**Kick-off: electric vacuum gripper with swinging arms**

Our distributors sell collaborative robots to small factories that pack cartons, tend machines and handle sheet. Few have compressed air at the robot, and the work changes several times a week. They need an electric vacuum gripper with swinging arms, ordered from our catalogue and adapted in a minute. Plan for 2,000 a year.

**What it must do**
- Carry 10 kg rated, and 15 kg at most with all cups on the part, at 1.5 g in total.
- Hold and release two parts independently.
- Grip within half a second; release within a quarter.
- Keep its grip when the supply is cut.
- Reach far enough for sheet: outermost cup centres at least 320 mm apart on the diagonal.
- Fold to within 165 x 165 mm for work inside boxes. Height, cup lips to top face, at most 135 mm. Mass at most 2 kg.
- Arms set by hand, without tools, at any angle. Once set, each holds 6 Nm.
- IP54.

**What it must fit**
- Cup ports are G1/8, because customers stock cups and plugs for it. Cups wear, and are changed by hand.
- Our existing wrist coupling takes a 63 mm round core. It hooks a 4 mm cross bar, 22 mm behind the axis and 5.1 mm below the top face. Its two front claws reach under a catch on the tool, about 12 mm below that face. One finger releases the catch.
- Eight contacts lie round a point 20.5 mm left of the axis: four at ±5, ±7 mm and four at ±8.6, ±5.5 mm. They bring 24 V, 36 W at most, and RS-485.

This is a premium tool. Function comes before cost, but customers compare prices.

We assemble and test in house and have a small machine shop. Outside we use foundries, moulders of plastic and rubber, sheet metal and turning shops, printers, finishers, circuit board assemblers and the usual component catalogues.

The designer's answer:

**Enough cups, and where they go when folded**

The worst lift is 15 kg at 1.5 g, or 15 x 9.81 x 1.5, about 220 N. At 80% vacuum the air presses with 0.081 N/mm². A bellows cup with a 16 mm throat has 201 mm² and would hold 16.3 N: twelve such cups 195 N, which is too little, and sixteen 260 N. The trade asks 1.5 times the load, so I make the throat 21 mm, for less stroke: 346 mm² holds 28 N. Twelve cups would then hold 337 N, 1.5 times the load, but only at 80%; sixteen hold as much at 60%, which the pump reaches sooner, and 449 N at 80%. So I take sixteen, each loaded with 13.8 N.

The cups are 30 mm across, and a pitch of 35 mm leaves 5 mm between them. Four sit under the body and twelve go on the arms. Two arms would need six cups each, and 6 x 35 = 210 mm is longer than the 165 mm allowed when folded. Four arms need three each, at 35, 70 and 105 mm from the pivot. With the pivots at ±52.5 mm, each arm lies along one side of the body and its tip ends under the next hub. The folded cups form an even four by four grid.

For that, the arm's back has to drop. It falls 20 mm in an S, so the tip's top at 37.5 mm above the lips clears the next hub at 38.5 mm.

**A joint that passes air and stays where it is put**

A hose round each pivot would have to follow 270° of swing and would snag in a box. I pass the air through the joint instead. A 12 mm stainless pin is bored from its top. The arm turns on it with a bronze bush, and the air crosses between two O-rings. The arm's 3 mm air hole has 7.1 mm², and so do the four 1.5 mm holes in the bush, which are small enough for the O-rings to ride over.

To hold the arm, detents would give only fixed angles, and a clamp screw would need a tool. I choose constant friction. Four disc springs pull the pin's head up with 1,200 N and squeeze the hub between two dry phenolic washers. The upper one alone, at a mean radius of 14.6 mm and a friction of 0.3, holds 5.3 Nm. That fails, so a second works under the hub at 8.5 mm. Together they hold 1,200 N x 23.1 mm x 0.3 = 8.3 Nm. The operator then pushes the tip with about 79 N, which is firm but possible with one hand.

The pin must not turn with the arm and loosen its nut. A keyed washer, clamped on the pin's shoulder, slides on a dowel in the housing. The shoulder sets the spring height, so nobody adjusts anything. 1,110 N would do for a new joint, but not after 0.2 mm of wear, so the boss under the springs presses them 0.2 mm further.

Three loaded cups tilt an arm with 13.8 N x (35 + 70 + 105) mm = 2.9 Nm, or with 3.9 Nm when one channel carries 10 kg. The upper washer, 33 by 25 mm, would begin to open at one edge at about 7.5 Nm.

At 8,000 arms a year a die pays, so they are cast in aluminium A380. A closed duct would need a core that cannot be pulled, so the duct is cast open at the back. A 2 mm PC-ABS inlay, bonded on a bead and held by two screws, closes it.

**One pump, two grips**

Two pumps would separate the grips simply. The unit I want is 50 mm wide and weighs 260 g. Two side by side take 100 mm, and the box between the folded arms is 84 mm. One diaphragm pump of 12 L/min therefore serves both channels.

Each channel has a grip valve, which leads through a check valve to the pump, and a vent valve to the silencer. Both are shut without current, so a power cut traps the vacuum.

The pump lies flat. Standing on end, its 72 mm would raise the tool to about 157 mm. It sits on a milled aluminium manifold, with its ports on O-rings. The manifold replaces hoses with twelve galleries on two levels and takes the pump's heat, about 11 W, into the housing floor. Only four short tubes remain, from the manifold to elbows on the pivot pins. Two standpipes lead the channels up to vacuum sensors under the control board. The arms have no wiring; pump and valves have short plugged leads.

At the pump's limit of 1.3 A, with one valve of 63 mA open in each channel, the tool draws about 1.45 A with its electronics. The supply gives 1.5 A.

**Hanging it from the wrist**

The housing is die cast in A380, with 2 mm walls round its box. A structural metal cover could carry the load to the coupling, but for the same wall it weighs about two and a half times as much as plastic, and its seal would lie in the load path. Instead a cast carrier stands on four posts in the housing, and its bosses pass through a PC-ABS cover that carries nothing. A blue elastomer sheet between cover and changer has a bead round each hole, squeezed by 23%. A sponge strip seals the lower rim.

The changer plate is milled from 6061-T6, because its many pockets and bores must agree with the coupling. The cross bar is a pressed dowel. The catch is a sprung stainless button with two wings, investment cast and ground where it slides. A 2° wedge under the wings takes up play. With 15 kg and the tool itself, 245 N hang on the coupling and about 106 N of it on the claws. A 6° wedge would turn that into 11 N inward. The two springs give about 6 N, so friction would have to supply the rest, a coefficient of 0.05, and grease can spoil that. The 3.7 N of a 2° wedge the springs hold alone, but it takes up less play.

The contacts stand in a glass-filled PBT block on a small board. Its header plugs into the control board as the changer goes down on two dowels.

**Building and servicing it**

Arms go on first: washer, pin, springs, keyed washer, nut at 10 Nm. Then come the manifold with its valves, the silencer, tubes and pump. The carrier brings the control board, and the leads plug in from the sides. Cover, ring and changer close the body; fittings and cups come last.

In use, cups pull off by hand and fittings come out with a 3 mm key. Four M5 screws release the changer and then the cover. The arm ducts are bonded shut, so every fitting has a 50 micron filter.

**Where it stands against the brief**

- 15 kg at 1.5 g: met, 449 N against 220 N, with all sixteen cups sealed at 80% and the load centred and pulling straight down. At 60% they hold 337 N, still 1.5 times the load. Loads that hang off centre or swing sideways are to be tested. At 10 kg and 80% the factor is 3.1.
- Two independent grips: met. One channel alone holds 224 N at 80%, 1.5 times the 147 N of 10 kg at 1.5 g; with a 16 mm throat it would hold only 130 N.
- Grip and release times: to be tested. Ducts and flattened cups, about 0.065 L, take the pump 0.8 s to 80%, which would miss. But 60% already lifts 15 kg, and on paper the pump reaches it after 0.3 s.
- Grip after a power cut: not yet shown. The valves trap the vacuum, but from 80% about 0.027 L of air leaking in brings the cups down to the 220 N of the worst lift. How long that takes depends on leakage and is to be tested, on cartons too.
- Outer cup centres: met, 358 mm against 320.
- Folded size: met, 145.5 mm square against 165. Height: met, 118.6 mm against 135.
- Mass: budget 1.62 kg. My piece estimates add up to 1.80 kg. Both are under 2 kg; to be weighed.
- Arms set by hand, without tools: met. At any angle: met only in part. The body ends the swing at about 136° either way, and to pass an arm's end cup, its neighbours must first be turned about 25° aside. A full turn leaves the pump no room; is this swing enough for you?
- Holding 6 Nm: to be tested. At a friction of 0.25 a new joint gives 6.9 Nm, less 0.2 Nm when a load hangs on the arm. After 0.2 mm of wear 6.4 - 0.2 = 6.2 Nm are left. Had the springs started at 1,110 N, it would be about 5.7 Nm, which misses; the price is that a new arm turns harder. Springs 7.5% weak, as DIN 2093 allows, would also end at 5.7 Nm, so the shim under them must grow by 0.2 mm, or they must be sorted by force.
- IP54: to be tested.
- G1/8 ports and cups changed by hand: met. Adapting in a minute: to be timed, with arms reset and unused ports plugged.
- Coupling: bar, core, catch and contacts met by dimension. The release by one finger, the wedge's grip under off-centre loads and whether 2° still takes up the play in your couplings are to be tested.
- 36 W: open. 24 V x 1.45 A = 34.8 W leaves 0.05 A for the tolerance of the pump's current limit. If that is wider than 4%, the limit must be set lower.
- RS-485: the transceiver is specified for the control board but not drawn; to be tested with your robots.
- Cost: not costed; this must be done before release, since your customers compare prices.

Two weak spots remain. An uncovered cup leaks its whole channel, so small parts need unused ports plugged. And in continuous running I estimate the pump at 40 K over the room, which needs a test.

design.py (build123d, millimetres) builds the pieces and their assembly, and ends with product, the parts list, where each made piece names the folder of its shop programs. Part 1 of 2:

FILE: design.py
"""Electric vacuum gripper with four swinging arms, sixteen bellows cups in two channels, and its own pump."""

from bisect import bisect
from collections import namedtuple
from functools import cache
from itertools import accumulate
from math import asin, atan2, cos, degrees, hypot, pi, radians, sin, sqrt, tan

from build123d import *


# ---- Plan and heights. The cups' lips lie at z = 0; channel A is the +x half, channel B the -x half.
pitch = 35
pivot = 1.5 * pitch
swing, swing_stop = 135, 135.8  # an arm lies along the box, and its flank meets the box
z_port, z_tip, z_hub, z_hub_top, z_band, z_seam = 26, 37.5, 38.5, 57.5, 58.5, 78
z_ring, z_ring_top, z_deck, z_saddle, z_top = 102.5, 105, 115.5, 117.5, 118.6
g18_d, g18_pitch, g18_core = 9.728, 0.907, 8.8  # ISO 228 G1/8
g38_d, g38_pitch, g38_core = 16.662, 1.337, 15.25  # ISO 228 G3/8
coarse = {2: 0.4, 3: 0.5, 4: 0.7, 5: 0.8, 6: 1}


def four(x, y):
    return [(x, y), (-x, y), (-x, -y), (x, -y)]


def polar(r, angle):
    return r * cos(radians(angle)), r * sin(radians(angle))


pivots = four(pivot, pivot)
centre_ports = four(pitch / 2, pitch / 2)

# ---- Housing
lobe_r, waist_r = 20.25, 45
band_insets = (1.4, 0.5, 0)
box_w, box_r, box_edge, box_draft = 84, 11, 3, 1
z_box_seam, box_seam_w, box_seam_depth = 56.8, 1, 0.4
wall, rim_w = 2, 3.5
rim_groove, rim_groove_depth, gasket_h = (1, 2.5), 3, 3
z_floor, z_shelf, z_pads = z_port + 2, z_band + 3, 34
port_seal, vent_seal, cord, face_groove_w, face_groove_depth = 11, 19, 1.5, 2, 1.15
silencer_h = 7
floor_rib_w, z_floor_ribs = 4.5, z_pads - 0.5
z_lobe_face, z_pivot_boss, pivot_boss_d = z_band + 0.5, 65.2, 19
dowel_r, dowel_d, dowel_length, z_key_dowel, z_dowel_post = 17, 3, 10, 63.5, 70
dowel_spots = four(*[pivot - dowel_r / sqrt(2)] * 2)
carrier_spots, z_carrier_posts, carrier_post_d = four(34, 48.5), 76, 9
pilot_spots, pilot_d, pilot_h, pilot_play = carrier_spots[::2], 7, 3, 0.05  # two posts centre and clock the carrier
pilot_lead_in = 0.5  # on the pilot's tip, so that the foot bears on the whole shoulder; the foot's screw takes 3 Nm
manifold_spots, manifold_dowels, z_manifold_dowel = four(20, 32.5), [(0, 17.5), (0, -17.5)], 29
stock, web = 0.4, 1.2  # left on the castings, and at the end of their cored holes

# ---- Cover and ring
cover_wall, lip, lip_depth = 2.4, (1.2, 2.25), 1
ring_d, changer_d = 71, 63
ring_t, bead_w, bead_squeeze, deck_play = 0.9, 1.5, 0.3, 0.3
z_crown, neck_flare, shoulder_w = 92.3, 54, 16.5
z_carrier = z_ring - cover_wall

# ---- Arm, along +x from its pivot
arm_length, arm_w, arm_draft, arm_blend = 3 * pitch, 20, 1, 10
hub_r, tip_r = (16, 18.75), (13.75, 15.75)
drop_from, drop_to, drop_r = 31.5, 73.5, 55
heel_r, heel_blend, heel_edge, arm_edge = 10.2, 3, 0.8, 1.2
arm_ports = [(k * pitch, 0) for k in (1, 2, 3)]
inlay_from, inlay_to, inlay_w, inlay_t, inlay_play, recess_edge = 20.5, 112.5, 15, 2, 0.2, 0.4
inlay_spots, inlay_sink_d, z_inlay_screw = [(1.5 * pitch, 0), (2.5 * pitch, 0)], 5, 28.4
ledge, z_duct, z_port_boss, z_duct_step = 1.5, 31, 32.5, 42
bond, inlay_boss_d, boss_bond, z_inlay_boss = 0.6, 4.6, 0.3, 30  # elastic adhesive: 25 K shear it by a tenth
cap_d, cap_t, cap_h = 24, 1.3, 4
z_lower_face, z_upper_face, z_air, air_d, air_slope = 43.8, 57, 50.7, 3, 6
hub_groove_r, hub_groove_w, hub_groove_angle, z_hub_groove = 11.2, 2.8, 270, 48
hub_core_x, hub_core_y, hub_core_w, z_hub_core = (12.5, 16.3), 4.5, 3.4, 45

# ---- Pivot
# The nut clamps the keyed washer on the pin's shoulder with 10 Nm, which sets four disc springs to 1200 N (445 N a mm).
# Two dry phenolic washers on bare machined faces, at mean radii of 14.6 and 8.5 mm, then hold 8.3 Nm at a friction of 0.3, and 6.9 Nm at 0.25, of which 0.2 mm of wear leaves 6.4 Nm.
pin_d, pin_play, pin_head_d, pin_head_h, pin_key, pin_key_depth = 12, 0.04, 21, 2.2, 6, 4
pin_thread, pin_flat, z_pin_end = 10, 4, 81
upper_washer, lower_washer, washer_seat_d = (33, 25, z_lobe_face - z_upper_face), (21, 12.2, 1.5), 33.3
z_pin = z_lower_face - lower_washer[2]
pin_seals, seal_groove_d, seal_groove_w = (47, 54.4), 9.6, 2
air_groove_w, air_groove_d = 3, 10
bush_d, z_bush, bush_length, bush_press, bush_closes = 15, 44.8, 12, 0.045, 0.02  # the press closes the bore to 12 H7
shim, spring_size, spring_h, spring_count = (18, 12, 0.5), (25, 12.2, 1), 1.3, 4
key_t, key_d, key_play, nut_h = 3, 20, 0.03, 5
key_recess_d, key_recess_depth = 12.1, 1.3  # the journal ends in the keyed washer, so that it guides the top spring before the stack is pressed
z_springs = z_pivot_boss + shim[2]
z_key = z_springs + spring_count * spring_h
z_pin_shoulder, z_pin_thread, z_nut = z_key + key_recess_depth, z_key + key_t - 0.2, z_key + key_t

# ---- Cup and fitting
cup_d, cup_h, neck_d, z_neck, z_bellows, z_throat, throat_r = 30, 23, 16, 14.5, 8.5, 3.2, 10.5
flange_d, flange_h, seal_t, stud_h = 14, 1.5, 1.5, 8
nipple_d, barb_d, barb_top, nipple_h = 7.5, 9.5, 5.5, 8
filter_d, filter_t, fitting_bore, key_size, key_depth = 6.5, 1, 4.2, 3, 10

# ---- Changer
front_bolts = [polar(25, a) for a in (225, 315)]
bolt_spots = [(17.5, 15.3), (-17.5, 15.3), *front_bolts]  # the rear heads pass the rod
z_changer, z_base, z_bolt, z_seat = 103.5, 105.5, 106.5, 113.5
bolt_sink_d, side_x, side_y, front_y = 11, 10.5, 8.5, -9.5
notch_x, notch_y, horn_y, ear_x, ear_y = (11.5, 23.5), 10.8, 15.5, 5.5, 26.5
rod_d, rod_length, rod_y, rod_z = 4, 40, 22, 113.5
button_w, button_h, button_y, button_z, button_travel = 13, 5.8, -40, 109.5, 2
wing_x, wing_y, wing_slot_y, wing_notch = 14.5, -26.3, -24.2, (1.6, 1.2)
wing_catch, wing_lead_in, wing_wedge, wedge_length = 1.6, 20, 2, 3
slide_play, side_play = 0.05, 0.3  # the button's top and underside are ground, and run greased
z_wing_roof = button_z + (button_h + slide_play) / 2
stem_w, stem_y, stem_slot_y, latch_pin_d, latch_pin_y = 12, -10, -7.8, 3, -20.5
latch_spring_x, latch_spring_y, latch_spring_d, latch_spring_wire = 3, (-11.5, -0.8), 3, 0.4
block_x, block_w, block_l = 20.5, 16.4, 19.6
block_notch_w, z_block_notch, block_notch_depth, inlet_depth = 2.5, 116.5, 0.8, 2.5
cover_tongue, cover_window = ((6.5, -4.5), (11.5, 6)), (9.2, 3.3)
deck_seam, seam_w, seam_depth = ((10.3, -9), (10.3, -17)), 1, 0.3
contact_spots = [(x - block_x, y) for x, y in four(5, 7) + four(8.6, 5.5)]
contact_d, z_contact, tail_d, tail_length = 1.1, z_top - 0.2, 0.6, 1.3
contact_screw, lead_cover_screws, z_block_screw = (-25.5, -4.3), [(14.6, 3.7), (24.3, -4.9)], 109
contact_board_t, contact_hole_d = 1, 2.4
peg_spots, peg_d, peg_play, peg_length = [(-block_x, 5.8), (-block_x, -5.8)], 1.5, 0.05, 3
locating_spots, z_locating_dowel, locating_length = [(0, 15), (10, -6)], 97.5, 12  # they enter 2 mm before the supply's pins
bolt_boss_d, dowel_boss_d = 9, 7
lead_way_d, z_potting, breather_spot, breather_d, membrane_d = 8, 107, (19.5, -0.5), 3, 7

# ---- Carrier, board and plugs
carrier_r, carrier_reach, carrier_t, leg_w, foot_t, bolt_boss_h = 30.5, 70, 3, 12, 6, 9.5
leg_top = [(33, 98.5), (43, 94.5), (50.5, 87), (53, z_carrier_posts + foot_t)]
leg_under = [(24, z_carrier - carrier_t), (33, 93), (41, 90.5), (46, 84.3), (48.5, z_carrier_posts)]
board_size, board_corner, board_t, z_board = (76, 58), 10, 1.6, 88.5
board_spots = four(11, 25)
supply_spot, header_pitch, header_pin, header_h, supply_socket_h, z_header_tips = (-17, 0), 2.54, 0.64, 2.5, 11, 97
header_pins = four(header_pitch / 2, header_pitch / 2)
pump_plug, valve_plugs = (0, -22), [(s * 31, y) for y in (-13.5, -5) for s in (1, -1)]
plug_pitch, socket_h, plug_h, side_socket_h, side_mouth = 2, 6, 8, 4.8, 6.25  # JST PH
z_side_plugs = z_board - side_socket_h / 2
# All that passes through the cover's deck, and its diameter
deck_holes = [(bolt_spots, bolt_boss_d), (locating_spots, dowel_boss_d), ([supply_spot], lead_way_d), ([breather_spot], breather_d)]

# ---- Manifold, valves and pump
manifold_size, z_manifold, z_plinth, z_rail = (77, 74), 42.5, 48, 52
rail_x, rail_end, valve_deck_y, plinth_x = 26.5, 26, 1, 15
gallery_x, vent_valve_x, z_low, z_high, z_pocket_roof = 32, 21.5, 38.6, 43.8, 40.3
front_barb_y, sensor_y = -2.5, 7.5
valve_size, valve_h, valve_base, valve_screws, valve_port, valve_lift = (10, 26), 21, 6.5, [(2.8, 10), (-2.8, -10)], 4, 1
suction_y, vent_y = -pitch / 2 - 2 * valve_port, -pitch / 2 + 2 * valve_port
check_d, check_h = 5, 5
pump_w, pump_h, pump_y, motor_d, motor_end = 50, 34, (4, 37), 32, -35
z_pump, z_pump_screw = z_plinth + pump_h / 2, 77
pump_port_x, pump_port_y, pump_seal, pump_spots = 5.5, 12, 5, [(x, y) for x in (11.5, -11.5) for y in (7.5, 33)]
motor_pad_w, motor_pad_y, motor_pad_squeeze = 20, (-33, -1), 0.25
sensor_h, sensor_seal, sensor_squeeze = 3, (6.5, 2.4, 3.5), 0.7
standpipe_d, standpipe_bore, standpipe_spigot, standpipe_press = 7, 4, (6, 4.5), 0.03
standpipe_h = z_board - sensor_h - sensor_seal[2] + sensor_squeeze - z_rail
barb_hex_h, barb_h, elbow_z, z_tubes, tube_bend = 3, 6, 4, 77.5, 12

UP, DOWN = (0, 0, 1), (0, 0, -1)
BASE = (Align.CENTER, Align.CENTER, Align.MIN)
CUT = Mode.SUBTRACT

# A drilled hole: its depth is that of the full diameter; tip is the drill's point angle.
Drilling = namedtuple("Drilling", "at along d depth tap tap_depth pitch tip", defaults=(0, 0, 0, 140))


def tapped(at, along, size, tap_depth, depth):
    return Drilling(at, along, round(size - coarse[size], 1), depth, size, tap_depth, coarse[size])


def pipe_port(x, y, depth):
    return Drilling((x, y, z_port), UP, g18_core, depth, g18_d, depth, g18_pitch, 180)


def dowel_hole(at, along, d, end):
    """Reamed to the height end, where its dowel stops, and drilled a little further."""
    return Drilling(at, along, d, abs(end - at[2]) + 0.5, tip=180)


def drill(*tables):
    """Cuts drilled and tapped holes from the part that is being built."""
    cutters = []
    for hole in (hole for holes in tables for hole in holes):
        r, point = hole.d / 2, hole.d / 2 / tan(radians(hole.tip / 2)) * (hole.tip < 180)
        mouth = [(hole.tap / 2, 0), (hole.tap / 2, hole.tap_depth), (r, hole.tap_depth)] if hole.tap else [(r, 0)]
        floor = [(r, hole.depth)] if hole.depth > hole.tap_depth else []
        with BuildPart(mode=Mode.PRIVATE) as cutter:
            revolve(section([(0, 0), *mouth, *floor, (0, hole.depth + point)]), Axis.Z)
        cutters.append(cutter.part.solid().moved(Plane(hole.at, z_dir=hole.along).location))
    add(cutters, mode=CUT)


def post(spots, root, end, d, draft=0.0, mode=Mode.ADD):
    """Round posts or pockets from height root to height end, d across at their end and drafted toward their root."""
    high = abs(end - root)
    with Locations(*[Plane((x, y, root), x_dir=(1, 0, 0), z_dir=UP if end > root else DOWN) for x, y in spots]):
        if draft:
            Cone(d / 2 + high * tan(radians(draft)), d / 2, high, align=BASE, mode=mode)
        else:
            Cylinder(d / 2, high, align=BASE, mode=mode)


def section(points, plane=Plane.XZ, blends=()):
    """A closed outline; blends are (corner index, radius)."""
    with BuildSketch(plane) as outline:
        with BuildLine():
            Polyline(*points, close=True)
        make_face()
        for index, radius in blends:
            fillet(outline.vertices().sort_by_distance((*points[index], 0))[0], radius)
    return outline.sketch


def rounded(z, w, l, r, at=(0, 0)):
    with BuildSketch(Plane.XY.offset(z)) as outline, Locations(at):
        RectangleRounded(w, l, r)
    return outline.sketch


def slot(z, start, end, w):
    """A round-ended strip between two centres."""
    with BuildSketch(Plane.XY.offset(z)) as outline, Locations(((start[0] + end[0]) / 2, (start[1] + end[1]) / 2)):
        SlotCenterToCenter(hypot(end[0] - start[0], end[1] - start[1]), w, rotation=degrees(atan2(end[1] - start[1], end[0] - start[0])))
    return outline.sketch


def seal_grooves(z, seals):
    """Grooves for O-rings (x, y, bore) in a face that looks up."""
    with BuildPart() as grooves:
        with BuildSketch(Plane.XY.offset(z)):
            for x, y, bore in seals:
                with Locations((x, y)):
                    Circle(bore / 2 + face_groove_w)
                    Circle(bore / 2, mode=CUT)
        extrude(amount=-face_groove_depth)
    return grooves.part


def level_edges(builder, z):
    return [e for e in builder.edges() if all(abs(e.position_at(t).Z - z) < 1e-3 for t in (0, 0.3, 0.5, 1))]


# ======== Body

waist_angle = asin(pivot / (lobe_r + waist_r))
waist_centre = pivot + (lobe_r + waist_r) * cos(waist_angle)


def clover(z, inset):
    """The body's plan: four lobes joined by hollow waists."""
    hollow = waist_r + inset
    x, y, tip = hollow * sin(waist_angle), waist_centre - hollow * cos(waist_angle), pivot + (lobe_r - inset) / sqrt(2)
    with BuildSketch(Plane.XY.offset(z)) as plan:
        with BuildLine():
            for angle in range(0, 360, 90):
                for arc in ([(y, x), (tip, tip), (x, y)], [(x, y), (0, waist_centre - hollow), (-x, y)]):
                    ThreePointArc(*[Vector(p).rotate(Axis.Z, angle) for p in arc])
        make_face()
    return plan.sketch


def clover_band(root, end, insets, draft=0.0):
    """A rib or groove that follows the rim between two insets."""
    more = abs(end - root) * tan(radians(draft))
    with BuildPart() as band:
        loft([clover(root, insets[0] - more), clover(end, insets[0])])
        loft([clover(root, insets[1] + more), clover(end, insets[1])], mode=CUT)
    return band.part


housing_holes = {
    "ports": [pipe_port(x, y, z_pads - z_port) for x, y in centre_ports],
    "exhaust": [Drilling((0, 0, z_port), UP, g38_core, z_pads - z_port, g38_d, z_pads - z_port, g38_pitch, 180)],
    "manifold": [tapped((x, y, z_pads), DOWN, 3, 5.5, 6.3) for x, y in manifold_spots],
    "manifold dowels": [dowel_hole((x, y, z_pads), DOWN, dowel_d - 0.02, z_manifold_dowel) for x, y in manifold_dowels],
    "carrier": [tapped((x, y, z_carrier_posts + pilot_h * ((x, y) in pilot_spots)), DOWN, 4, 10.5, 12) for x, y in carrier_spots],
    "dowels": [dowel_hole((x, y, z_dowel_post), DOWN, dowel_d - 0.02, z_key_dowel) for x, y in dowel_spots],
}
face_seals = [(x, y, port_seal) for x, y in centre_ports] + [(0, 0, vent_seal)]


def box_seam_floor():
    return rounded(z_box_seam, box_w - 2 * box_seam_depth, box_w - 2 * box_seam_depth, box_r - box_seam_depth)


@cache
def make_housing(as_cast=False):
    more = stock if as_cast else 0
    with BuildPart() as housing:
        loft([clover(z, inset) for z, inset in zip((z_band, (z_band + z_seam) / 2, z_seam), band_insets)])
        fillet(level_edges(housing, z_band), 1)
        extrude(rounded(z_band, box_w, box_w, box_r), z_port - z_band, taper=box_draft)
        fillet(level_edges(housing, z_port), box_edge)
        fillet([e for e in level_edges(housing, z_band) if max(abs(e.center().X), abs(e.center().Y)) < box_w / 2 + 0.01], 0.6)
        # The room inside, and the gasket's groove
        with BuildPart(mode=CUT) as lobes:
            loft([clover(z_shelf, rim_w + 0.7), clover(z_seam, rim_w)])
            fillet(level_edges(lobes, z_shelf), 1)
        with BuildPart(mode=CUT) as well:
            extrude(rounded(z_shelf, box_w - 2 * wall, box_w - 2 * wall, box_r - wall), z_floor - z_shelf, taper=1.2)
            fillet(level_edges(well, z_floor), 1.5)
        add(clover_band(z_seam, z_seam - rim_groove_depth, (rim_groove[0] + 0.1, rim_groove[1] - 0.1), 2), mode=CUT)
        # Pivot bosses, each ribbed to the post of the dowel that keys its washer
        post(pivots, z_shelf, z_pivot_boss + more, pivot_boss_d, 3)
        post(dowel_spots, z_shelf, z_dowel_post, 7, 2)
        for centre, dowel in zip(pivots, dowel_spots):
            extrude(slot(z_shelf, centre, dowel, 4), z_pivot_boss - 0.5 - z_shelf, taper=3)
        # Posts for the carrier, each tied to the wall
        post(carrier_spots, z_shelf, z_carrier_posts + more, carrier_post_d, 1.2)
        post(pilot_spots, z_carrier_posts, z_carrier_posts + pilot_h, pilot_d - pilot_play + 2 * more, 2 * as_cast)
        for x, y in carrier_spots:
            waist = Vector(0, waist_centre * y / abs(y))
            inside_wall = waist + (Vector(x, y) - waist).normalized() * (waist_r + rim_w + 1.5)
            extrude(slot(z_shelf, (x, y), tuple(inside_wall), 6), z_carrier_posts - 2 - z_shelf, taper=1.5)
        # Pads on which the manifold seals, is located and screwed down, and gives off the pump's heat
        post(centre_ports, z_floor, z_pads + more, port_seal + 7, 3)
        post([(0, 0)], z_floor, z_pads + more, vent_seal + 7, 3)
        post(manifold_spots, z_floor, z_pads + more, 7, 3)
        extrude(slot(z_floor, *manifold_dowels, 7.5), z_pads + more - z_floor, taper=3)
        # Ribs tie the pads together, so that the floor keeps the O-rings squeezed when the silencer is tightened against the manifold
        for port, screw in zip(centre_ports, manifold_spots):
            for end in ((0, 0), screw):
                extrude(slot(z_floor, port, end, floor_rib_w), z_floor_ribs - z_floor, taper=3)
        fillet([e for e in level_edges(housing, z_floor) if abs(e.center().X) < box_w / 2 - 8 and abs(e.center().Y) < box_w / 2 - 5], 0.8)
        if as_cast:
            for hole in housing_holes["carrier"]:
                post([hole.at[:2]], hole.at[2] + more, hole.at[2] - 8, 2.4, 2, CUT)
            post(pivots, z_pivot_boss + more, z_band + web, pin_d - 1.4, 2, CUT)
            post(centre_ports, z_pads + more, z_port + web, g18_core - 1.2, 2, CUT)
            post([(0, 0)], z_pads + more, z_floor, g38_core - 2, 2, CUT)
        else:
            with BuildPart(mode=CUT):  # the seam between box and band
                extrude(rounded(z_box_seam, box_w + 1, box_w + 1, box_r), box_seam_w)
                extrude(box_seam_floor(), box_seam_w, mode=CUT)
            post(pivots, z_band, z_lobe_face, washer_seat_d, mode=CUT)  # the friction face, masked against paint
            post(pivots, z_pivot_boss, z_band, pin_d, mode=CUT)
            for spots, z, d in ((pivots, z_lobe_face, pin_d), ([(0, 0)], z_port, g38_d)):
                post(spots, z, z + 0.5, d, 45, CUT)
            chamfer(level_edges(housing, z_carrier_posts + pilot_h), pilot_lead_in)
            add(seal_grooves(z_pads, face_seals), mode=CUT)
            drill(*housing_holes.values())
    return housing.part


def cover_point(plan, inset):
    """The point of the cover's surface over a place in the eighth between +y and the diagonal."""
    on_waist = (plan.Y - waist_centre) * pivot < plan.X * (pivot - waist_centre)
    from_rim = max((hypot(plan.X, plan.Y - waist_centre) - waist_r if on_waist else lobe_r - hypot(plan.X - pivot, plan.Y - pivot)) - inset, 0)
    from_neck = max(plan.length - ring_d / 2, 0)
    crown = z_crown + (z_ring - z_crown) * max(1 - from_neck / neck_flare, 0) ** 3.5 - inset
    shoulder = ((shoulder_w - inset) ** -4 + (from_rim + from_neck) ** -4) ** -0.25
    foot = z_seam - inset / 4
    return Vector(plan.X, plan.Y, foot + (crown - foot) * (1 - max(1 - from_rim / shoulder, 0) ** 2.2) ** 0.38)


@cache
def cover_skin(inset=0.0):
    """The cover's dome, lofted through rings that run from the four-lobed rim to the round neck."""
    eighth = []
    for k in range(12):
        if k <= 6:
            angle = waist_angle * k / 6
            rim, outward = Vector(waist_r * sin(angle), waist_centre - waist_r * cos(angle)), Vector(-sin(angle), cos(angle))
        else:
            angle = (waist_angle + pi / 4) * (k - 6) / 5 - waist_angle
            outward = Vector(sin(angle), cos(angle))
            rim = Vector(pivot, pivot) + outward * lobe_r
        start, turn, neck = rim - outward * inset, rim - outward * (inset + 4 + 10 * min(k / 6, 1)), Vector(polar(ring_d / 2, 45 + 16 * (1 - k / 11) + 29 * (1 - k / 11) ** 2.6))
        fine = [start + Vector(0, 0, z_seam - inset / 4)] + [cover_point(start * (1 - t) ** 2 + turn * 2 * t * (1 - t) + neck * t**2, inset) for t in ((i / 100) ** 2 for i in range(2, 101))]
        run, line = [0, *accumulate((b - a).length for a, b in zip(fine, fine[1:]))], []
        for step in range(13):
            share = step / 12 * (0.7 + 0.3 * step / 12)
            i = min(bisect(run, share * run[-1]), len(run) - 1)
            point = fine[i - 1] + (fine[i] - fine[i - 1]) * ((share * run[-1] - run[i - 1]) / (run[i] - run[i - 1]))
            line.append(point - outward * 0.03 * (point.Z - fine[0].Z) * (1 - share) ** 2)  # with draft
        eighth.append(line)
    quarter = eighth + [[Vector(p.Y, p.X, p.Z) for p in line] for line in eighth[-2:0:-1]]
    lines = [[p.rotate(Axis.Z, -angle) for p in line] for angle in range(0, 360, 90) for line in quarter]
    return Solid.make_loft([Wire([Edge.make_spline(list(ring), periodic=True, parameters=list(range(len(lines) + 1)))]) for ring in zip(*lines)])


def make_cover():
    """Its deck lies on the carrier, and the ring's beads press it down."""
    with BuildPart() as cover:
        add(cover_skin())
        add(cover_skin(cover_wall), mode=CUT)
        add(clover_band(z_seam, z_seam - lip_depth, lip))
        for spots, d in deck_holes:
            post(spots, z_ring + 1, z_carrier - 1, d + 2 * deck_play, mode=CUT)
    return cover.part


def make_cover_gasket():
    """Sponge strip, laid in the rim's groove; the cover's lip squeezes it by a third."""
    with BuildPart() as gasket:
        add(clover_band(0, gasket_h, (rim_groove[0] + 0.15, rim_groove[1] - 0.15)))
    return gasket.part


def make_ring():
    """The rim of a closed sheet between cover and changer. A bead runs round each hole in the cover's deck, and is squeezed by 23%."""
    inner, outer, high = changer_d / 2 + 0.15, ring_d / 2, z_ring_top - z_ring
    with BuildPart() as ring:
        revolve(section([(0, 0), (outer, 0), (outer - 0.05, high), (inner + 0.05, high), (inner, ring_t), (0, ring_t)], blends=[(2, 0.8)]), Axis.Z)
        for spots, d in deck_holes:  # it is stretched over the bosses
            post(spots, 0, z_changer - z_ring + bead_squeeze, d + 2 * bead_w)
            post(spots, 0, high, d - 0.1, mode=CUT)
    return ring.part


carrier_holes = {
    "bolts": [tapped((x, y, z_changer), DOWN, 5, bolt_boss_h, bolt_boss_h)._replace(tip=180) for x, y in bolt_spots],
    "dowels": [Drilling((x, y, z_changer), DOWN, dowel_d - 0.02, z_changer - z_carrier + carrier_t, tip=180) for x, y in locating_spots],
    "board": [tapped((x, y, z_board + board_t), UP, 3, 5.5, 6.5) for x, y in board_spots],
    "feet": [Drilling((x, y, z_carrier_posts), UP, 4.5, foot_t, tip=180) for x, y in carrier_spots],
    "pilots": [dowel_hole((x, y, z_carrier_posts), UP, pilot_d, z_carrier_posts + pilot_h) for x, y in pilot_spots],
}


def carrier_plan(z, more):
    with BuildSketch(Plane.XY.offset(z)) as plan:
        Circle(carrier_r + more)
        for x, y in carrier_spots:
            reach = hypot(x, y)
            with Locations(Rot(0, 0, degrees(atan2(y, x)))), Locations((reach / 2 - 0.5, 0)):
                SlotCenterToCenter(reach - 1, leg_w - 1 + 2 * more)
        fillet([v for v in plan.vertices() if hypot(v.X, v.Y) < carrier_r + 1], 4 - more)
    return plan.sketch


def carrier_underside(more):
    return [(0, z_carrier - carrier_t), *leg_under[:-1], (leg_under[-1][0], z_carrier_posts - more), (carrier_reach, z_carrier_posts - more)]


@cache
def make_carrier(as_cast=False):
    more = stock if as_cast else 0
    with BuildPart() as carrier:
        revolve(section([*carrier_underside(more), (carrier_reach, z_carrier_posts + foot_t), *leg_top[::-1], (carrier_r - 1, z_carrier), (0, z_carrier)], blends=[(3, 6), (4, 6), (8, 1), (9, 8), (10, 8)]), Axis.Z)
        loft([carrier_plan(z_carrier_posts - 1, 0.6), carrier_plan(z_carrier + 1, 0)], mode=Mode.INTERSECT)
        post(bolt_spots, z_carrier - 1, z_changer + more, bolt_boss_d, 2)
        post(bolt_spots, z_carrier - 1, z_changer - bolt_boss_h, bolt_boss_d, 2)
        post(locating_spots, z_carrier, z_changer + more, dowel_boss_d, 2)
        post(board_spots, z_carrier - carrier_t, z_board + board_t - more, 6, 3)
        for spots, d in deck_holes[2:]:
            post(spots, z_carrier, z_carrier - carrier_t, d + 2 * deck_play, 3, CUT)
        if as_cast:
            post(bolt_spots, z_changer + more, z_changer - bolt_boss_h + web, 3.2, 2, CUT)
        else:
            drill(*carrier_holes.values())
    return carrier.part


# ======== Arms


def arm_plan(z):
    """Hub, beam and tip at one height."""
    hub = hub_r[0] + (hub_r[1] - hub_r[0]) * (z - z_hub) / (z_hub_top - z_hub)
    tip = tip_r[0] + (tip_r[1] - tip_r[0]) * (z - z_port) / (z_tip - z_port)
    with BuildSketch(Plane.XY.offset(z)) as plan:
        Circle(hub)
        with Locations((arm_length, 0)):
            Circle(tip)
        Rectangle(arm_length, arm_w - 2 * (z_hub_top - z) * tan(radians(arm_draft)), align=(Align.MIN, Align.CENTER))
        fillet([v for v in plan.vertices() if abs(v.Y) > 1], arm_blend)
    return plan.sketch


def under_back(down=0.0, reach=60):
    """All that lies under the arm's S-shaped back, which is lowered by down."""
    shift = down * tan(atan2(z_hub_top - z_tip, drop_to - drop_from) / 2)
    points = [(-reach, 0), (arm_length + reach, 0), (arm_length + reach, z_tip - down), (drop_to - shift, z_tip - down), (drop_from - shift, z_hub_top - down), (-reach, z_hub_top - down)]
    with BuildPart() as below:
        extrude(section(points, blends=[(3, drop_r + down), (4, drop_r - down)]), reach, both=True)
    return below.part


def inlay_plan(z, inset=0.0):
    return slot(z, (inlay_from + inlay_w / 2, 0), (inlay_to - inlay_w / 2, 0), inlay_w - 2 * inset)


def hub_groove(z, w):
    """The curved groove that cores out the hub."""
    with BuildSketch(Plane.XY.offset(z)) as groove:
        with BuildLine() as middle:
            CenterArc((0, 0), hub_groove_r, 180 - hub_groove_angle / 2, hub_groove_angle)
        SlotArc(middle.edges()[0], w)
    return groove.sketch


air_way = Vector(-cos(radians(air_slope)), 0, -sin(radians(air_slope)))
arm_holes = {
    "ports": [pipe_port(x, y, z_port_boss - z_port) for x, y in arm_ports],
    "screws": [Drilling((x, y, z_port), UP, 2.5, z_inlay_boss - z_port, tip=180) for x, y in inlay_spots],
    "air": [Drilling(tuple(Vector(bush_d / 2, 0, z_air) - air_way * 15), tuple(air_way), air_d, 16.5)],
}


@cache
def arm_skin():
    heel = arm_ports[0][0]
    with BuildPart() as skin:
        loft([arm_plan(z_port), arm_plan(z_hub_top + 1)])
        add(under_back(), mode=Mode.INTERSECT)
        fillet([e for e in skin.edges() if all(e.position_at(t).Z > z_tip - 0.01 for t in (0, 1)) and (e.position_at(0) - e.position_at(1)).dot(Vector(1, 0, 0)) ** 2 > 1 and abs(e.tangent_at(0.5).Z) < 0.6], arm_edge)
        fillet(level_edges(skin, z_port), 1)
        # The step under the hub, which clears the next arm's tip
        step = section([(heel_r - 0.4, z_port - 1), (60, z_port - 1), (60, z_hub), (heel_r, z_hub)], Plane((heel, 0, 0), x_dir=(0, 1, 0), z_dir=(1, 0, 0)), [(3, heel_blend)])
        revolve(step, Axis((heel, 0, 0), UP), 180, mode=CUT)
        fillet([e for e in level_edges(skin, z_hub) if e.geom_type != GeomType.CIRCLE], heel_edge)
    return skin.part


@cache
def make_arm(as_cast=False):
    more, lean = stock if as_cast else 0, tan(radians(1.5))
    with BuildPart() as arm:
        add(arm_skin())
        with BuildPart(mode=CUT):  # the inlay's recess
            extrude(inlay_plan(z_hub_top, -inlay_play), z_tip - inlay_t - 1 - z_hub_top, taper=0.3)
            add(under_back(inlay_t + bond), mode=CUT)
        fillet(arm.edges(Select.NEW), recess_edge)
        # The duct, deep over the ports and shallow toward the hub
        with BuildPart(mode=CUT) as duct:
            loft([inlay_plan(z_duct, ledge + (z_hub_top - z_duct) * lean), inlay_plan(z_hub_top, ledge)])
            fillet(level_edges(duct, z_duct), 0.8)
            extrude(section([(0, z_port), (arm_ports[0][0] - 6, z_port), (arm_ports[0][0] - 6.6, z_duct_step), (0, z_duct_step)], blends=[(2, 2)]), arm_w, both=True, mode=CUT)
        post(arm_ports, z_duct - 1, z_port_boss, g18_d + 3.5, 3)
        loft([hub_groove(z, hub_groove_w - 2 * (z_hub_top - z) * lean) for z in (z_hub_groove, z_hub_top)], mode=CUT)
        for side in (1, -1):  # cored out on both sides of the air way
            extrude(slot(z_hub_top, *[(x, side * hub_core_y) for x in hub_core_x], hub_core_w), z_hub_core - z_hub_top, taper=2, mode=CUT)
        post(inlay_spots, z_port, z_inlay_screw, inlay_sink_d, 3, CUT)
        post(inlay_spots, z_duct, z_inlay_boss, inlay_boss_d + 2 * boss_bond, 3, CUT)
        if as_cast:
            post([(0, 0)], z_hub, z_lower_face - more, cap_d - 1.2, 3, CUT)
            post([(0, 0)], z_hub_top, z_bush + more, bush_d - 1.5, 1.5, CUT)
            post(arm_ports, z_port, z_port_boss - web, g18_core - 1.2, 3, CUT)
        else:
            # Seats of the cap, the friction washers and the bush
            post([(0, 0)], z_hub, z_lower_face, cap_d, mode=CUT)
            post([(0, 0)], z_hub, z_hub + 0.3, cap_d, 45, CUT)
            post([(0, 0)], z_hub_top, z_upper_face, washer_seat_d, mode=CUT)
            post([(0, 0)], z_upper_face, z_bush, bush_d, mode=CUT)
            post([(0, 0)], z_upper_face, z_upper_face - 0.3, bush_d, 45, CUT)
            post([(0, 0)], z_bush, z_lower_face, pin_d + 0.6, mode=CUT)
            drill(*arm_holes.values())
    return arm.part


def make_inlay():
    with BuildPart() as inlay:
        extrude(inlay_plan(z_tip - inlay_t - 1), z_hub_top - z_tip + inlay_t + 2)
        add(under_back(), mode=Mode.INTERSECT)
        add(under_back(inlay_t), mode=CUT)
        with BuildPart():  # screw bosses; they set the bond's thickness, and stand in sockets full of adhesive, which seal the screw holes
            post(inlay_spots, z_hub_top, z_inlay_boss, inlay_boss_d, 0.6)
            add(under_back(inlay_t / 2), mode=Mode.INTERSECT)
        post(inlay_spots, z_inlay_boss, z_tip - 1.2, 1.7, 0.5, CUT)
    return inlay.part


def make_inlay_bond():
    """The bead of elastic adhesive on the ledge, which seals the duct."""
    with BuildPart() as bead:
        extrude(inlay_plan(z_duct), z_hub_top - z_duct)
        extrude(inlay_plan(z_duct, ledge - 0.1), z_hub_top - z_duct, mode=CUT)
        add(under_back(inlay_t), mode=Mode.INTERSECT)
        add(under_back(inlay_t + bond), mode=CUT)
    return bead.part


def make_hub_cap():
    outer, inner = cap_d / 2 + 0.15, pin_head_d / 2 + 0.3
    with BuildPart() as cap:
        revolve(section([(0, 0), (outer, 0), (outer, cap_h - 1), (outer - 0.45, cap_h), (inner + 0.05, cap_h), (inner, cap_t), (0, cap_t)], blends=[(5, 0.5)]), Axis.Z)
    return cap.part


def pin_outline():
    """The pivot pin's turned outline from its head up; z = 0 is the head's bearing face."""
    r, thread, shoulder, end = (pin_d - pin_play) / 2, pin_thread / 2, z_pin_shoulder - z_pin, z_pin_end - z_pin
    return [(pin_head_d / 2 - 0.3, -pin_head_h), (pin_head_d / 2, 0.3 - pin_head_h), (pin_head_d / 2, 0), (r, 0), (r, shoulder - 0.5), (r - 0.15, shoulder), (thread, shoulder), (thread, end - 0.7), (thread - 0.7, end)]


pin_grooves = [(z - z_pin, seal_groove_w, seal_groove_d) for z in pin_seals] + [(z_air - z_pin, air_groove_w, air_groove_d)]
pin_holes = {
    "bore": [tapped((0, 0, z_pin_end - z_pin), DOWN, 5, 6, z_pin_end - z_air + 1.5)],
    "socket": [Drilling((0, 0, -pin_head_h), UP, pin_key, pin_key_depth + 0.5)],
    "cross": [Drilling((pin_d / 2, 0, z_air - z_pin), (-1, 0, 0), 2.5, pin_d, tip=180)],
}


def make_pivot_pin():
    outline = pin_outline()
    with BuildPart() as pin:
        revolve(section([(0, outline[0][1]), *outline, (0, outline[-1][1])]), Axis.Z)
        for z, w, d in pin_grooves:
            revolve(section([(d / 2, z - w / 2), (pin_d, z - w / 2), (pin_d, z + w / 2), (d / 2, z + w / 2)]), Axis.Z, mode=CUT)
        with Locations((0, pin_flat + 1, z_pin_shoulder - z_pin)):
            Box(pin_d, 2, z_pin_end - z_pin_shoulder + 1, align=BASE, mode=CUT)
        with BuildSketch(Plane.XY.offset(-pin_head_h)):  # a key holds it while the nut is tightened
            RegularPolygon(pin_key / 2, 6, major_radius=False)
        extrude(amount=pin_key_depth, mode=CUT)
        drill(*pin_holes.values())
    return pin.part


bush_holes = [Drilling((*polar(bush_d / 2, a), z_air - z_bush), (*polar(-1, a), 0), cord, 2.5, tip=180) for a in range(0, 360, 90)]  # small enough for the O-ring to ride over


def make_bush():
    outer, inner, low, high = (bush_d + bush_press) / 2, (pin_d + bush_closes) / 2, z_air - z_bush - air_groove_w / 2, z_air - z_bush + air_groove_w / 2
    with BuildPart() as bush:
        revolve(section([(inner + 0.35, 0), (outer - 0.3, 0), (outer, 0.8), (outer, low), (outer - 0.6, low), (outer - 0.6, high), (outer, high), (outer, bush_length), (inner, bush_length), (inner, 0.9)]), Axis.Z)
        drill(bush_holes)
    return bush.part


def make_washer(outer, inner, thickness):
    with BuildPart() as washer:
        with BuildSketch():
            Circle(outer / 2)
            Circle(inner / 2, mode=CUT)
        extrude(amount=thickness)
    return washer.part


def make_upper_friction_washer():
    return make_washer(*upper_washer)


def make_lower_friction_washer():
    return make_washer(*lower_washer)


key_hole = Drilling((-dowel_r, 0, 0), UP, dowel_d + key_play, key_t, tip=180)


def make_keyed_washer():
    """Clamped on the pin, it slides on the lobe's dowel as the washers wear. The pin can turn by a tenth of a degree."""
    with BuildPart() as washer:
        with BuildSketch() as blank:
            Circle(key_d / 2)
            with Locations((-dowel_r / 2, 0)):
                SlotCenterToCenter(dowel_r, 9)
            fillet([v for v in blank.vertices() if abs(hypot(v.X, v.Y) - key_d / 2) < 0.01 and abs(v.Y) > 1], 3)
            with BuildSketch(mode=CUT):
                Circle(pin_thread / 2 + 0.1)
                with Locations((0, pin_flat + 0.1)):
                    Rectangle(pin_d, pin_d, align=(Align.CENTER, Align.MIN), mode=CUT)
        extrude(amount=key_t)
        post([(0, 0)], 0, key_recess_depth, key_recess_d, mode=CUT)
        drill([key_hole])
    return washer.part


# ======== Cups


def cup_outside():
    r = cup_d / 2
    return [(r, 0), (r, 0.5), (throat_r + 0.7, z_throat), (r + 0.8, z_bellows), (neck_d / 2, z_neck), (neck_d / 2, cup_h)]


def make_cup():
    r, grip = cup_d / 2, nipple_d / 2 - 0.15
    inside = [(grip, cup_h), (grip, cup_h - barb_top), (barb_d / 2, cup_h - barb_top), (barb_d / 2, z_neck - 0.3), (neck_d / 2 - 0.5, z_neck - 1), (r - 1.1, z_bellows), (throat_r - 0.4, z_throat - 0.1), (r - 0.9, 0)]
    with BuildPart() as cup:
        revolve(section(cup_outside() + inside, blends=[(2, 0.5), (3, 1.6), (4, 2), (5, 0.6), (11, 0.5), (12, 1)]), Axis.Z)
        post([polar(6.6, a) for a in range(0, 360, 45)], z_neck + 0.5, z_neck - 2.8, 1.6, 5)  # studs on which the work rests
    return cup.part


def fitting_outline():
    """The fitting's turned outline from its nipple up; z = 0 is the flange's underside."""
    top, thread = flange_h + stud_h, g18_d / 2
    return [(nipple_d / 2 - 0.3, -nipple_h), (barb_d / 2, -barb_top - 0.5), (barb_d / 2, -barb_top), (nipple_d / 2, -barb_top), (nipple_d / 2, 0), (flange_d / 2, 0), (flange_d / 2, flange_h),
            (thread - 0.65, flange_h), (thread - 0.65, flange_h + 1.5), (thread, flange_h + 1.5), (thread, top - 0.7), (thread - 0.7, top)]


def make_fitting():
    outline, top = fitting_outline(), flange_h + stud_h
    with BuildPart() as fitting:
        revolve(section([(0, -nipple_h), *outline, (0, top)]), Axis.Z)
        drill([Drilling((0, 0, top), DOWN, filter_d, filter_t, tip=180), Drilling((0, 0, top), DOWN, fitting_bore, top + nipple_h - key_depth)])
        with BuildSketch(Plane.XY.offset(-nipple_h)):
            RegularPolygon(key_size / 2, 6, major_radius=False)
        extrude(amount=key_depth, mode=CUT)
    return fitting.part


# ======== Changer


def mirrored(half, blends=(), z=0):
    """An outline that is symmetric about x = 0, from its +x half."""
    points = half + [(-x, y) for x, y in half[::-1]]
    return section(points, Plane.XY.offset(z), [(i, radius) for k, radius in blends for i in (k, len(points) - 1 - k)])


def changer_pockets():
    """What is milled from the plate's top: (outline, floor). Outlines that are open to the rim run past it."""
    far, (post_x, post_y) = changer_d / 2 + 6, contact_screw
    notch = [(far, horn_y), (notch_x[1], horn_y), (notch_x[1], notch_y), (notch_x[0], notch_y), (notch_x[0], ear_y), (ear_x, ear_y), (ear_x, rod_y - 1.5)]
    bay = [(side_x, front_y), (far, front_y), (far, side_y), (side_x, side_y)]
    gap = [(-far, front_y), (post_x - 3.3, front_y), (post_x - 3.3, post_y + 3.3), (-23, post_y + 3.3), (-23, side_y), (-far, side_y)]
    with BuildSketch() as nose:
        with BuildLine():
            # The front wall blends into the rim round the counterbores
            (x, y), blend = front_bolts[1], changer_d / 2 - hypot(*front_bolts[1])
            half, rim = [(9, -28.4), (11.5, -26.3), (13.5, y - blend), (x, y - blend)], polar(changer_d / 2, 315)
            for s in (1, -1):
                Polyline(*[(s * u, v) for u, v in half])
                RadiusArc((s * x, y - blend), (s * rim[0], rim[1]), -s * blend)
                Polyline((s * rim[0], rim[1]), (s * (rim[0] + 4), rim[1] - 4), (s * (rim[0] + 4), -far), (0, -far))
            ThreePointArc((-half[0][0], half[0][1]), (0, -29.8), half[0])
        make_face()
        fillet([v for v in nose.vertices() if abs(abs(v.X) - half[2][0]) < 0.01], 4)
    return {
        "deck": (mirrored([(far, -far), (far, -4.8)]), z_deck),
        "right seat": (section(bay, Plane.XY, [(0, 1.6), (3, 1.6)]), z_seat),
        "left seat": (section([(-x, y) for x, y in bay[::-1]], Plane.XY, [(0, 1.6), (3, 1.6)]), z_seat),
        "left gap": (section(gap, Plane.XY, [(2, 3.3), (3, 1.6), (4, 1.6)]), z_base),
        "back notches": (mirrored([(far, far), *notch], [(2, 1), (3, 3), (4, 3), (5, 2), (6, 2), (7, 1.6)]), z_bolt),
        "nose": (nose.sketch, z_changer),
        "recess": (rounded(0, 18.4, 22.5, 1.6, (0, 7.5)), z_saddle - 0.7),
        "slot": (slot(0, (-6.8, -14.5), (6.8, -14.5), 3.5), z_deck - 1.8),
        "front pocket": (rounded(0, 9.4, 14, 2, (0, -27)), z_deck - 1.8),
    }


def stem_section(y, w, h, r):
    with BuildSketch(Plane.XZ.offset(-y)) as stem, Locations((0, button_z)):
        RectangleRounded(w, h, r)
    return stem.sketch


stem_slot = (stem_w + side_play, button_h + slide_play, 2.6)
block_screw_spots = [contact_screw, *lead_cover_screws]
changer_holes = {
    "bolts": [Drilling((x, y, z_bolt), DOWN, 5.5, z_bolt - z_changer, tip=180) for x, y in bolt_spots],
    "sinks": [Drilling((x, y, z_deck), DOWN, bolt_sink_d, z_deck - z_bolt, tip=180) for x, y in front_bolts],
    "screws": [Drilling((x, y, z_changer), UP, 2.5, z_seat - z_changer, tip=180) for x, y in block_screw_spots],
    "screw sinks": [Drilling((x, y, z_changer), UP, 4.6, z_block_screw - z_changer, tip=180) for x, y in block_screw_spots],
    "dowels": [dowel_hole((x, y, z_changer), UP, dowel_d + 0.03, z_locating_dowel + locating_length + 0.5) for x, y in locating_spots],
    "latch pin": [Drilling((0, latch_pin_y, z_changer), UP, latch_pin_d - 0.02, button_z - z_changer, tip=180)],
    "lead way": [Drilling((*supply_spot, z_seat), DOWN, lead_way_d, z_seat - z_changer, tip=180)],
    "pegs": [Drilling((x, y, z_seat), DOWN, peg_d, peg_length) for x, y in peg_spots],
    "tails": [Drilling((x, y, z_seat), DOWN, 2, 0.8, tip=180) for x, y in contact_spots if x > -block_x or y < 0],
    # Under the lead cover and behind a membrane, it evens out the body's pressure; no working air passes it
    "breather": [Drilling((*breather_spot, z_seat), DOWN, breather_d, z_seat - z_changer, tip=180)],
    "springs": [Drilling((x, stem_slot_y, button_z), (0, 1, 0), latch_spring_d + 0.2, latch_spring_y[1] - stem_slot_y, tip=180) for x in (latch_spring_x, -latch_spring_x)],
    "rod": [Drilling((notch_x[0], rod_y, rod_z), (-1, 0, 0), rod_d - 0.02, 2 * notch_x[0], tip=180)],
}


def make_changer_plate():
    with BuildPart() as plate:
        post([(0, 0)], z_changer, z_saddle, changer_d)
        for outline, floor in changer_pockets().values():
            extrude(outline.moved(Location((0, 0, floor))), z_top - floor, dir=UP, mode=CUT)
        # The front is open under the button's wings, so that the coupling's claws reach beneath them
        with Locations((0, wing_slot_y, z_changer)):
            Box(changer_d, 10, z_wing_roof - z_changer, align=(Align.CENTER, Align.MAX, Align.MIN), mode=CUT)
        extrude(stem_section(stem_slot_y, *stem_slot), stem_slot_y - wing_slot_y, mode=CUT)
        extrude(slot(z_deck, *deck_seam, seam_w), -seam_depth, mode=CUT)
        drill(*changer_holes.values())
        post(front_bolts, z_deck, z_deck - 0.6, bolt_sink_d, 45, CUT)
    return plate.part


button_hole = Drilling((0, latch_pin_y - button_travel / 2, button_z + button_h / 2 + stock), DOWN, latch_pin_d + button_travel, button_h + 2 * stock, tip=180)

def make_button(as_cast=False):
    """The wings spring out 1.5 mm over the coupling's claws. Their face is the lead-in; their underside is a self-locking wedge, with which the springs draw the plate up."""
    wing_r, low, high = changer_d / 2 - 0.3, button_z - button_h / 2, button_z + button_h / 2
    wedge = [(wing_r - wedge_length, low), (wing_r, low + wedge_length * tan(radians(wing_wedge)))]
    lead_in = [(wing_r, high - wing_catch / tan(radians(wing_lead_in))), (wing_r - wing_catch, high)]
    with BuildPart() as button:
        revolve(section([(0, low), *wedge, *lead_in, (0, high)]), Axis.Z)
        extrude(stem_section(wing_y, 2 * wing_x, button_h, 2), 10, mode=Mode.INTERSECT)
        with Locations(*[(s * (button_w + wing_notch[0]) / 2, wing_notch[1] - wing_r + 1, button_z) for s in (1, -1)]):
            Box(wing_notch[0], 5, button_h, align=(Align.CENTER, Align.MAX, Align.MAX), mode=CUT)
        with BuildPart() as knob:
            with BuildSketch(Plane.XY.offset(low)):
                Circle(-button_y)
                with Locations((0, wing_y)):
                    Rectangle(button_w, 20, align=(Align.CENTER, Align.MAX), mode=Mode.INTERSECT)
            extrude(amount=button_h)
            fillet([e for e in knob.edges() if e.center().Y < wing_y - 1], 1.1)
        extrude(stem_section(stem_y, stem_w, button_h, 2.6), stem_y - wing_y)
        drill([Drilling((x, stem_y, button_z), (0, -1, 0), latch_spring_d + 0.3, stem_y - latch_spring_y[0], tip=180) for x in (latch_spring_x, -latch_spring_x)])
        if as_cast:
            levels = button.faces().filter_by(Plane.XY).group_by(Axis.Z)
            extrude(levels[0] + levels[-1], stock)
        else:
            drill([button_hole])
    return button.part


def make_latch_spring():
    return make_washer(latch_spring_d, latch_spring_d - 2 * latch_spring_wire, latch_spring_y[1] - latch_spring_y[0])


def block_notch(x, root, depth):
    """The notch in a block's front wall."""
    with BuildPart() as notch:
        loft([rounded(z, block_notch_w - 2 * draft, 2 * (depth - draft), 0.3, (x, -block_w / 2)) for z, draft in ((root, 0), (z_block_notch, 0.1))])
    return notch.part


def make_contact_block():
    foot = z_seat + contact_board_t
    with BuildPart() as block:
        extrude(rounded(foot, block_l, block_w, 1.6, (-block_x, 0)), z_top - foot, taper=0.7)
        extrude(rounded(foot, 12, 9.5, 1.5, (-block_x + 1, 0)), 2.3, taper=2, mode=CUT)
        add(block_notch(-block_x, foot, block_notch_depth), mode=CUT)
        post([contact_screw], z_top - 1, foot, 4.4, 1)
        # Two pegs locate board and block in the plate
        post(peg_spots, foot, foot - peg_length + 0.3, peg_d - peg_play)
        post(peg_spots, foot - peg_length + 0.3, foot - peg_length, peg_d - peg_play - 0.6, 45)
        # The contacts go in from below, and the block holds them upright while their tails are soldered; the lead-ins leave room for solder
        post(contact_spots, foot, z_top, contact_d + 0.1, mode=CUT)
        post(contact_spots, foot, foot + 0.3, contact_d + 0.1, 45, CUT)
        post([contact_screw], foot, z_top, 1.75, mode=CUT)
        post([contact_screw], z_top, z_top - 0.4, 2.2, 45, CUT)
        extrude(slot(z_top, (-17.5, 4.7), (-15.9, 4.7), 1), -0.5, mode=CUT)
    return block.part


def make_lead_cover():
    (x0, y0), (x1, y1) = cover_tongue
    with BuildPart() as cover:
        extrude(rounded(z_seat, block_l - 1, block_w, 1.6, (block_x - 0.5, 0)), z_top - z_seat, taper=0.7)
        # The tongue that lies on the saddle, with its window
        extrude(rounded(z_saddle, x1 - x0 + 1, y1 - y0, 0.8, ((x0 + x1 + 1) / 2, (y0 + y1) / 2)), z_top - z_saddle)
        extrude(section([(side_x + 0.2, z_seat), (x1, z_seat), (x1, z_saddle), (side_x + 0.1, z_saddle)], Plane.XZ.offset(-y1)), y1 - y0)  # the wall under it leans outward, for the core
        extrude(rounded(z_saddle, 2, 2, 0.3, cover_window), z_top - z_saddle, mode=CUT)
        # The lug over the spare side outlet
        extrude(section([(27, z_seat), (33.5, z_seat), (33.4, z_top - 2.6), (30.5, z_top - 0.5), (27, z_top - 0.5)], Plane.XZ.offset(1.7)), 6.2)
        extrude(rounded(z_seat, block_l - 4.6, block_w - 3.6, 1, (block_x - 0.5, 0)), z_top - z_seat - 1.8, taper=1.5, mode=CUT)
        add(block_notch(breather_spot[0], z_seat, inlet_depth), mode=CUT)  # the breather's inlet
        post([(29.7, -4.8)], z_seat, z_seat + 2.8, 2.8, 1.5, CUT)
        post(lead_cover_screws, z_top - 1, z_seat, 4.6, 1)
        post(lead_cover_screws, z_seat, z_top, 1.75, mode=CUT)
        post(lead_cover_screws[:1], z_top, z_top - 0.4, 2.2, 45, CUT)
    return cover.part


def contact_board_outline():
    with BuildSketch() as outline:
        add(rounded(0, block_l, block_w, 1.6, (-block_x, 0)))
        for spots, d in (([contact_screw], contact_hole_d), (peg_spots, peg_d + 0.1)):
            with Locations(*spots):
                Circle(d / 2, mode=CUT)
    return outline.sketch


def make_contact_board():
    with BuildPart() as board:
        extrude(contact_board_outline(), contact_board_t)
        post(contact_spots, 0, contact_board_t, tail_d + 0.2, mode=CUT)
        post([(supply_spot[0] + x, supply_spot[1] + y) for x, y in header_pins], 0, contact_board_t, 1, mode=CUT)
    return board.part


# ======== Inside


def board_outline():
    x, y, c = board_size[0] / 2, board_size[1] / 2, board_corner
    return [(x, c - y), (x, y - c), (x - c, y), (c - x, y), (-x, y - c), (-x, c - y), (c - x, -y), (x - c, -y)]


def make_control_board():
    with BuildPart() as board:
        extrude(section(board_outline(), Plane.XY), board_t, dir=UP)
        post(board_spots, 0, board_t, 3.2, mode=CUT)
    return board.part


sides = (1, -1)
# Each channel has a grip valve to the pump and a vent valve to the silencer. Both are shut when unpowered, and the channel then keeps its own vacuum.
grip_spots = [(s * gallery_x, suction_y + valve_port) for s in sides]
vent_spots = [(s * vent_valve_x, vent_y - valve_port) for s in sides]
valve_spots = grip_spots + vent_spots
check_spots = [(s * gallery_x, suction_y) for s in sides]
arm_barbs = [(s * gallery_x, y) for s in sides for y in (front_barb_y, pitch / 2)]
sensor_spots = [(s * gallery_x, sensor_y) for s in sides]
pump_ports = [(-pump_port_x, pump_port_y), (pump_port_x, pump_port_y)]  # suction, exhaust
bleed_spot = (-pump_port_x, 0)
edge_x, edge_y = manifold_size[0] / 2, manifold_size[1] / 2


def gallery(at, along, depth):
    """A set screw with thread sealant plugs its mouth."""
    return tapped(at, along, 5, 5, depth)


# High: each channel along its rail, and the suction from both check valves to the pump.
# Low: each channel to its two central ports, and the exhaust from the pump to the silencer and both vent valves.
galleries = [gallery((s * gallery_x, rail_end, z_high), (0, -1, 0), rail_end + pitch / 2) for s in sides]
galleries += [gallery((s * edge_x, y, z), (-s, 0, 0), edge_x - x) for s in sides for y, z, x in ((pitch / 2, z_low, pitch / 2), (-pitch / 2, z_low, pitch / 2), (suction_y, z_high, -0.5), (vent_y, z_low, -0.5))]
galleries += [gallery((-pump_port_x, -edge_y, z_high), (0, 1, 0), edge_y + pump_port_y + 0.5), gallery((pump_port_x, edge_y, z_low), (0, -1, 0), edge_y - vent_y + 0.5)]
manifold_holes = {
    "barbs": [tapped((x, y, z_rail), DOWN, 5, 5.2, z_rail - (z_high if y == front_barb_y else z_low) + 0.5) for x, y in arm_barbs],
    "standpipes": [dowel_hole((x, y, z_rail), DOWN, standpipe_spigot[0], z_rail - standpipe_spigot[1] - 0.3) for x, y in sensor_spots],
    "high ports": [Drilling((x, y, z_rail), DOWN, 3, z_rail - z_high) for x, y in check_spots + sensor_spots],
    "low ports": [Drilling((x, y, z_rail), DOWN, 3, z_rail - z_low) for x, y in [(x, -pitch / 2) for x, _ in valve_spots] + [(x, vent_y) for x, _ in vent_spots]],
    "pump ports": [Drilling((x, y, z_plinth), DOWN, 3.3, z_plinth - z) for (x, y), z in zip(pump_ports, (z_high, z_low))],
    "check seats": [Drilling((x, y, z_rail), DOWN, check_d - 0.3, check_h, tip=180) for x, y in check_spots],
    "valve screws": [tapped((x + u, y + v, z_rail), DOWN, 2, 4.2, 4.9) for x, y in valve_spots for u, v in valve_screws],
    "pump screws": [tapped((x, y, z_plinth), DOWN, 3, 7, 8.5) for x, y in pump_spots],
    "screws": [Drilling((x, y, z_manifold), DOWN, 3.4, z_manifold - z_pads, tip=180) for x, y in manifold_spots],
    "screw sinks": [Drilling((x, y, z_manifold), DOWN, 6, 3.2, tip=180) for x, y in manifold_spots],
    "ports": [Drilling((x, y, z_pads), UP, 5, z_low - z_pads + 0.5) for x, y in centre_ports + [(pump_port_x, 0)]],
    "bleed": [tapped((*bleed_spot, z_pads), UP, 3, 5, z_high - z_pads)],
    "dowels": [dowel_hole((x, y, z_pads), UP, dowel_d + 0.03, z_manifold_dowel + 8.5) for x, y in manifold_dowels],
}
pump_seals = [(x, y, pump_seal) for x, y in pump_ports]


def manifold_plan():
    return mirrored([(edge_x, -edge_y), (edge_x, rail_end), (rail_x, rail_end), (rail_x, edge_y)], [(0, 8), (1, 2), (2, 4.5), (3, 4)], z_pads)


def manifold_pockets():
    """What is milled from above, as (outline, floor), and what from below: the pump's seat, and pockets between the galleries that save weight."""
    far, r = edge_y + 10, 4.1
    between = lambda x0, x1, y0, y1, z: [rounded(z, x1 - x0, y1 - y0, r, (s * (x0 + x1) / 2, (y0 + y1) / 2)) for s in (sides if x0 > 0 else (1,))]
    seat = [(pocket, z_plinth) for pocket in between(-rail_x, rail_x, valve_deck_y, far, z_plinth)]
    above = between(plinth_x, rail_x, valve_deck_y, far, z_manifold) + between(plinth_x, far, rail_end, far, z_manifold) + between(12.5, rail_x, -far, -28.8, z_manifold) + between(-8, 8, 18.5, far, z_manifold)
    below = between(plinth_x, far, -5.5, 8, z_pads) + between(27.5, far, -5.5, 13.5, z_pads) + between(25, far, -far, -21.5, z_pads) + between(-14, 14, -far, -24, z_pads)
    return seat + [(pocket, z_manifold) for pocket in above], below


def make_manifold():
    """It carries the pump's 11 W of heat to the housing's floor: running all the time, the pump is about 40 K over the room."""
    above, below = manifold_pockets()
    with BuildPart() as manifold:
        extrude(manifold_plan(), z_rail - z_pads, dir=UP)
        for pocket, floor in above:
            extrude(pocket, z_rail - floor, dir=UP, mode=CUT)
        for pocket in below:
            extrude(pocket, z_pocket_roof - z_pads, dir=UP, mode=CUT)
        with BuildSketch(Plane.XZ.offset(edge_y)), Locations((0, z_pump)):  # the motor's cradle
            Circle(pump_h / 2)
        extrude(amount=-edge_y - valve_deck_y, mode=CUT)
        add(seal_grooves(z_plinth, pump_seals), mode=CUT)
        drill(galleries)
        drill(*manifold_holes.values())
    return manifold.part


def standpipe_outline():
    """The standpipe's turned outline from its spigot up; z = 0 is its shoulder."""
    r, length = (standpipe_spigot[0] + standpipe_press) / 2, standpipe_spigot[1]
    return [(r - 0.25, -length), (r, 0.7 - length), (r, 0), (standpipe_d / 2, 0), (standpipe_d / 2, standpipe_h)]


def make_standpipe():
    """It leads a channel up to its sensor, whose port enters freely and whose seal lands on its top."""
    outline = standpipe_outline()
    with BuildPart() as pipe:
        revolve(section([(standpipe_bore / 2, outline[0][1]), *outline, (standpipe_bore / 2, standpipe_h)]), Axis.Z)
    return pipe.part


# ======== Bought parts


def make_screw(d, length, head_d, head_h, kind, key=0.0):
    """kind: cap (ISO 4762), button (ISO 7380) or tapping (pan head, cross recess)."""
    r, tip = d / 2, (0.8 * d, 0.2) if kind == "tapping" else (0.12 * d, 0.38 * d)
    crown = {"cap": [(head_d / 2, 0.9 * head_h), (head_d / 2 - 0.1 * head_h, head_h)], "button": [(head_d / 2, 0.15 * head_h), (0.2 * head_d, head_h)], "tapping": [(head_d / 2, 0.5 * head_h), (0.32 * head_d, head_h)]}[kind]
    with BuildPart() as screw:
        with BuildSketch(Plane.XZ):
            with BuildLine():
                Polyline(crown[1], (0, head_h), (0, -length), (tip[1], -length), (r, tip[0] - length), (r, 0), (head_d / 2, 0), crown[0])
                SagittaArc(crown[0], crown[1], -0.1 * hypot(crown[0][0] - crown[1][0], crown[0][1] - crown[1][1]))
            make_face()
        revolve(axis=Axis.Z)
        with BuildSketch(Plane.XY.offset(head_h)):
            if key:
                RegularPolygon(key / 2, 6, major_radius=False)
            else:
                Rectangle(0.55 * head_d, 0.12 * head_d)
                Rectangle(0.12 * head_d, 0.55 * head_d)
        extrude(amount=-0.55 * head_h, mode=CUT)
    return screw.part


def make_set_screw(d, length, key):
    with BuildPart() as screw:
        revolve(section([(0, 0), (d / 2, 0), (d / 2, 0.6 - length), (d / 2 - 0.6, -length), (0, -length)]), Axis.Z)
        with BuildSketch():
            RegularPolygon(key / 2, 6, major_radius=False)
        extrude(amount=-0.4 * length, mode=CUT)
    return screw.part


def make_nut(d, flats, high):
    with BuildPart() as nut:
        with BuildSketch():
            RegularPolygon(flats / 2, 6, major_radius=False)
            Circle(d / 2, mode=CUT)
        extrude(amount=high)
        revolve(section([(0, 0), (flats / 2 - 0.1, 0), (0.6 * flats, 1.1), (0.6 * flats, high - 1.1), (flats / 2 - 0.1, high), (0, high)]), Axis.Z, mode=Mode.INTERSECT)
    return nut.part


def make_dowel(d, length):
    with BuildPart() as dowel:
        Cylinder(d / 2, length, align=BASE)
        chamfer(dowel.edges().filter_by(GeomType.CIRCLE), 0.1 * d)
    return dowel.part


def make_o_ring(bore):
    with BuildPart() as ring:
        Torus((bore + cord) / 2, cord / 2)
    return ring.part
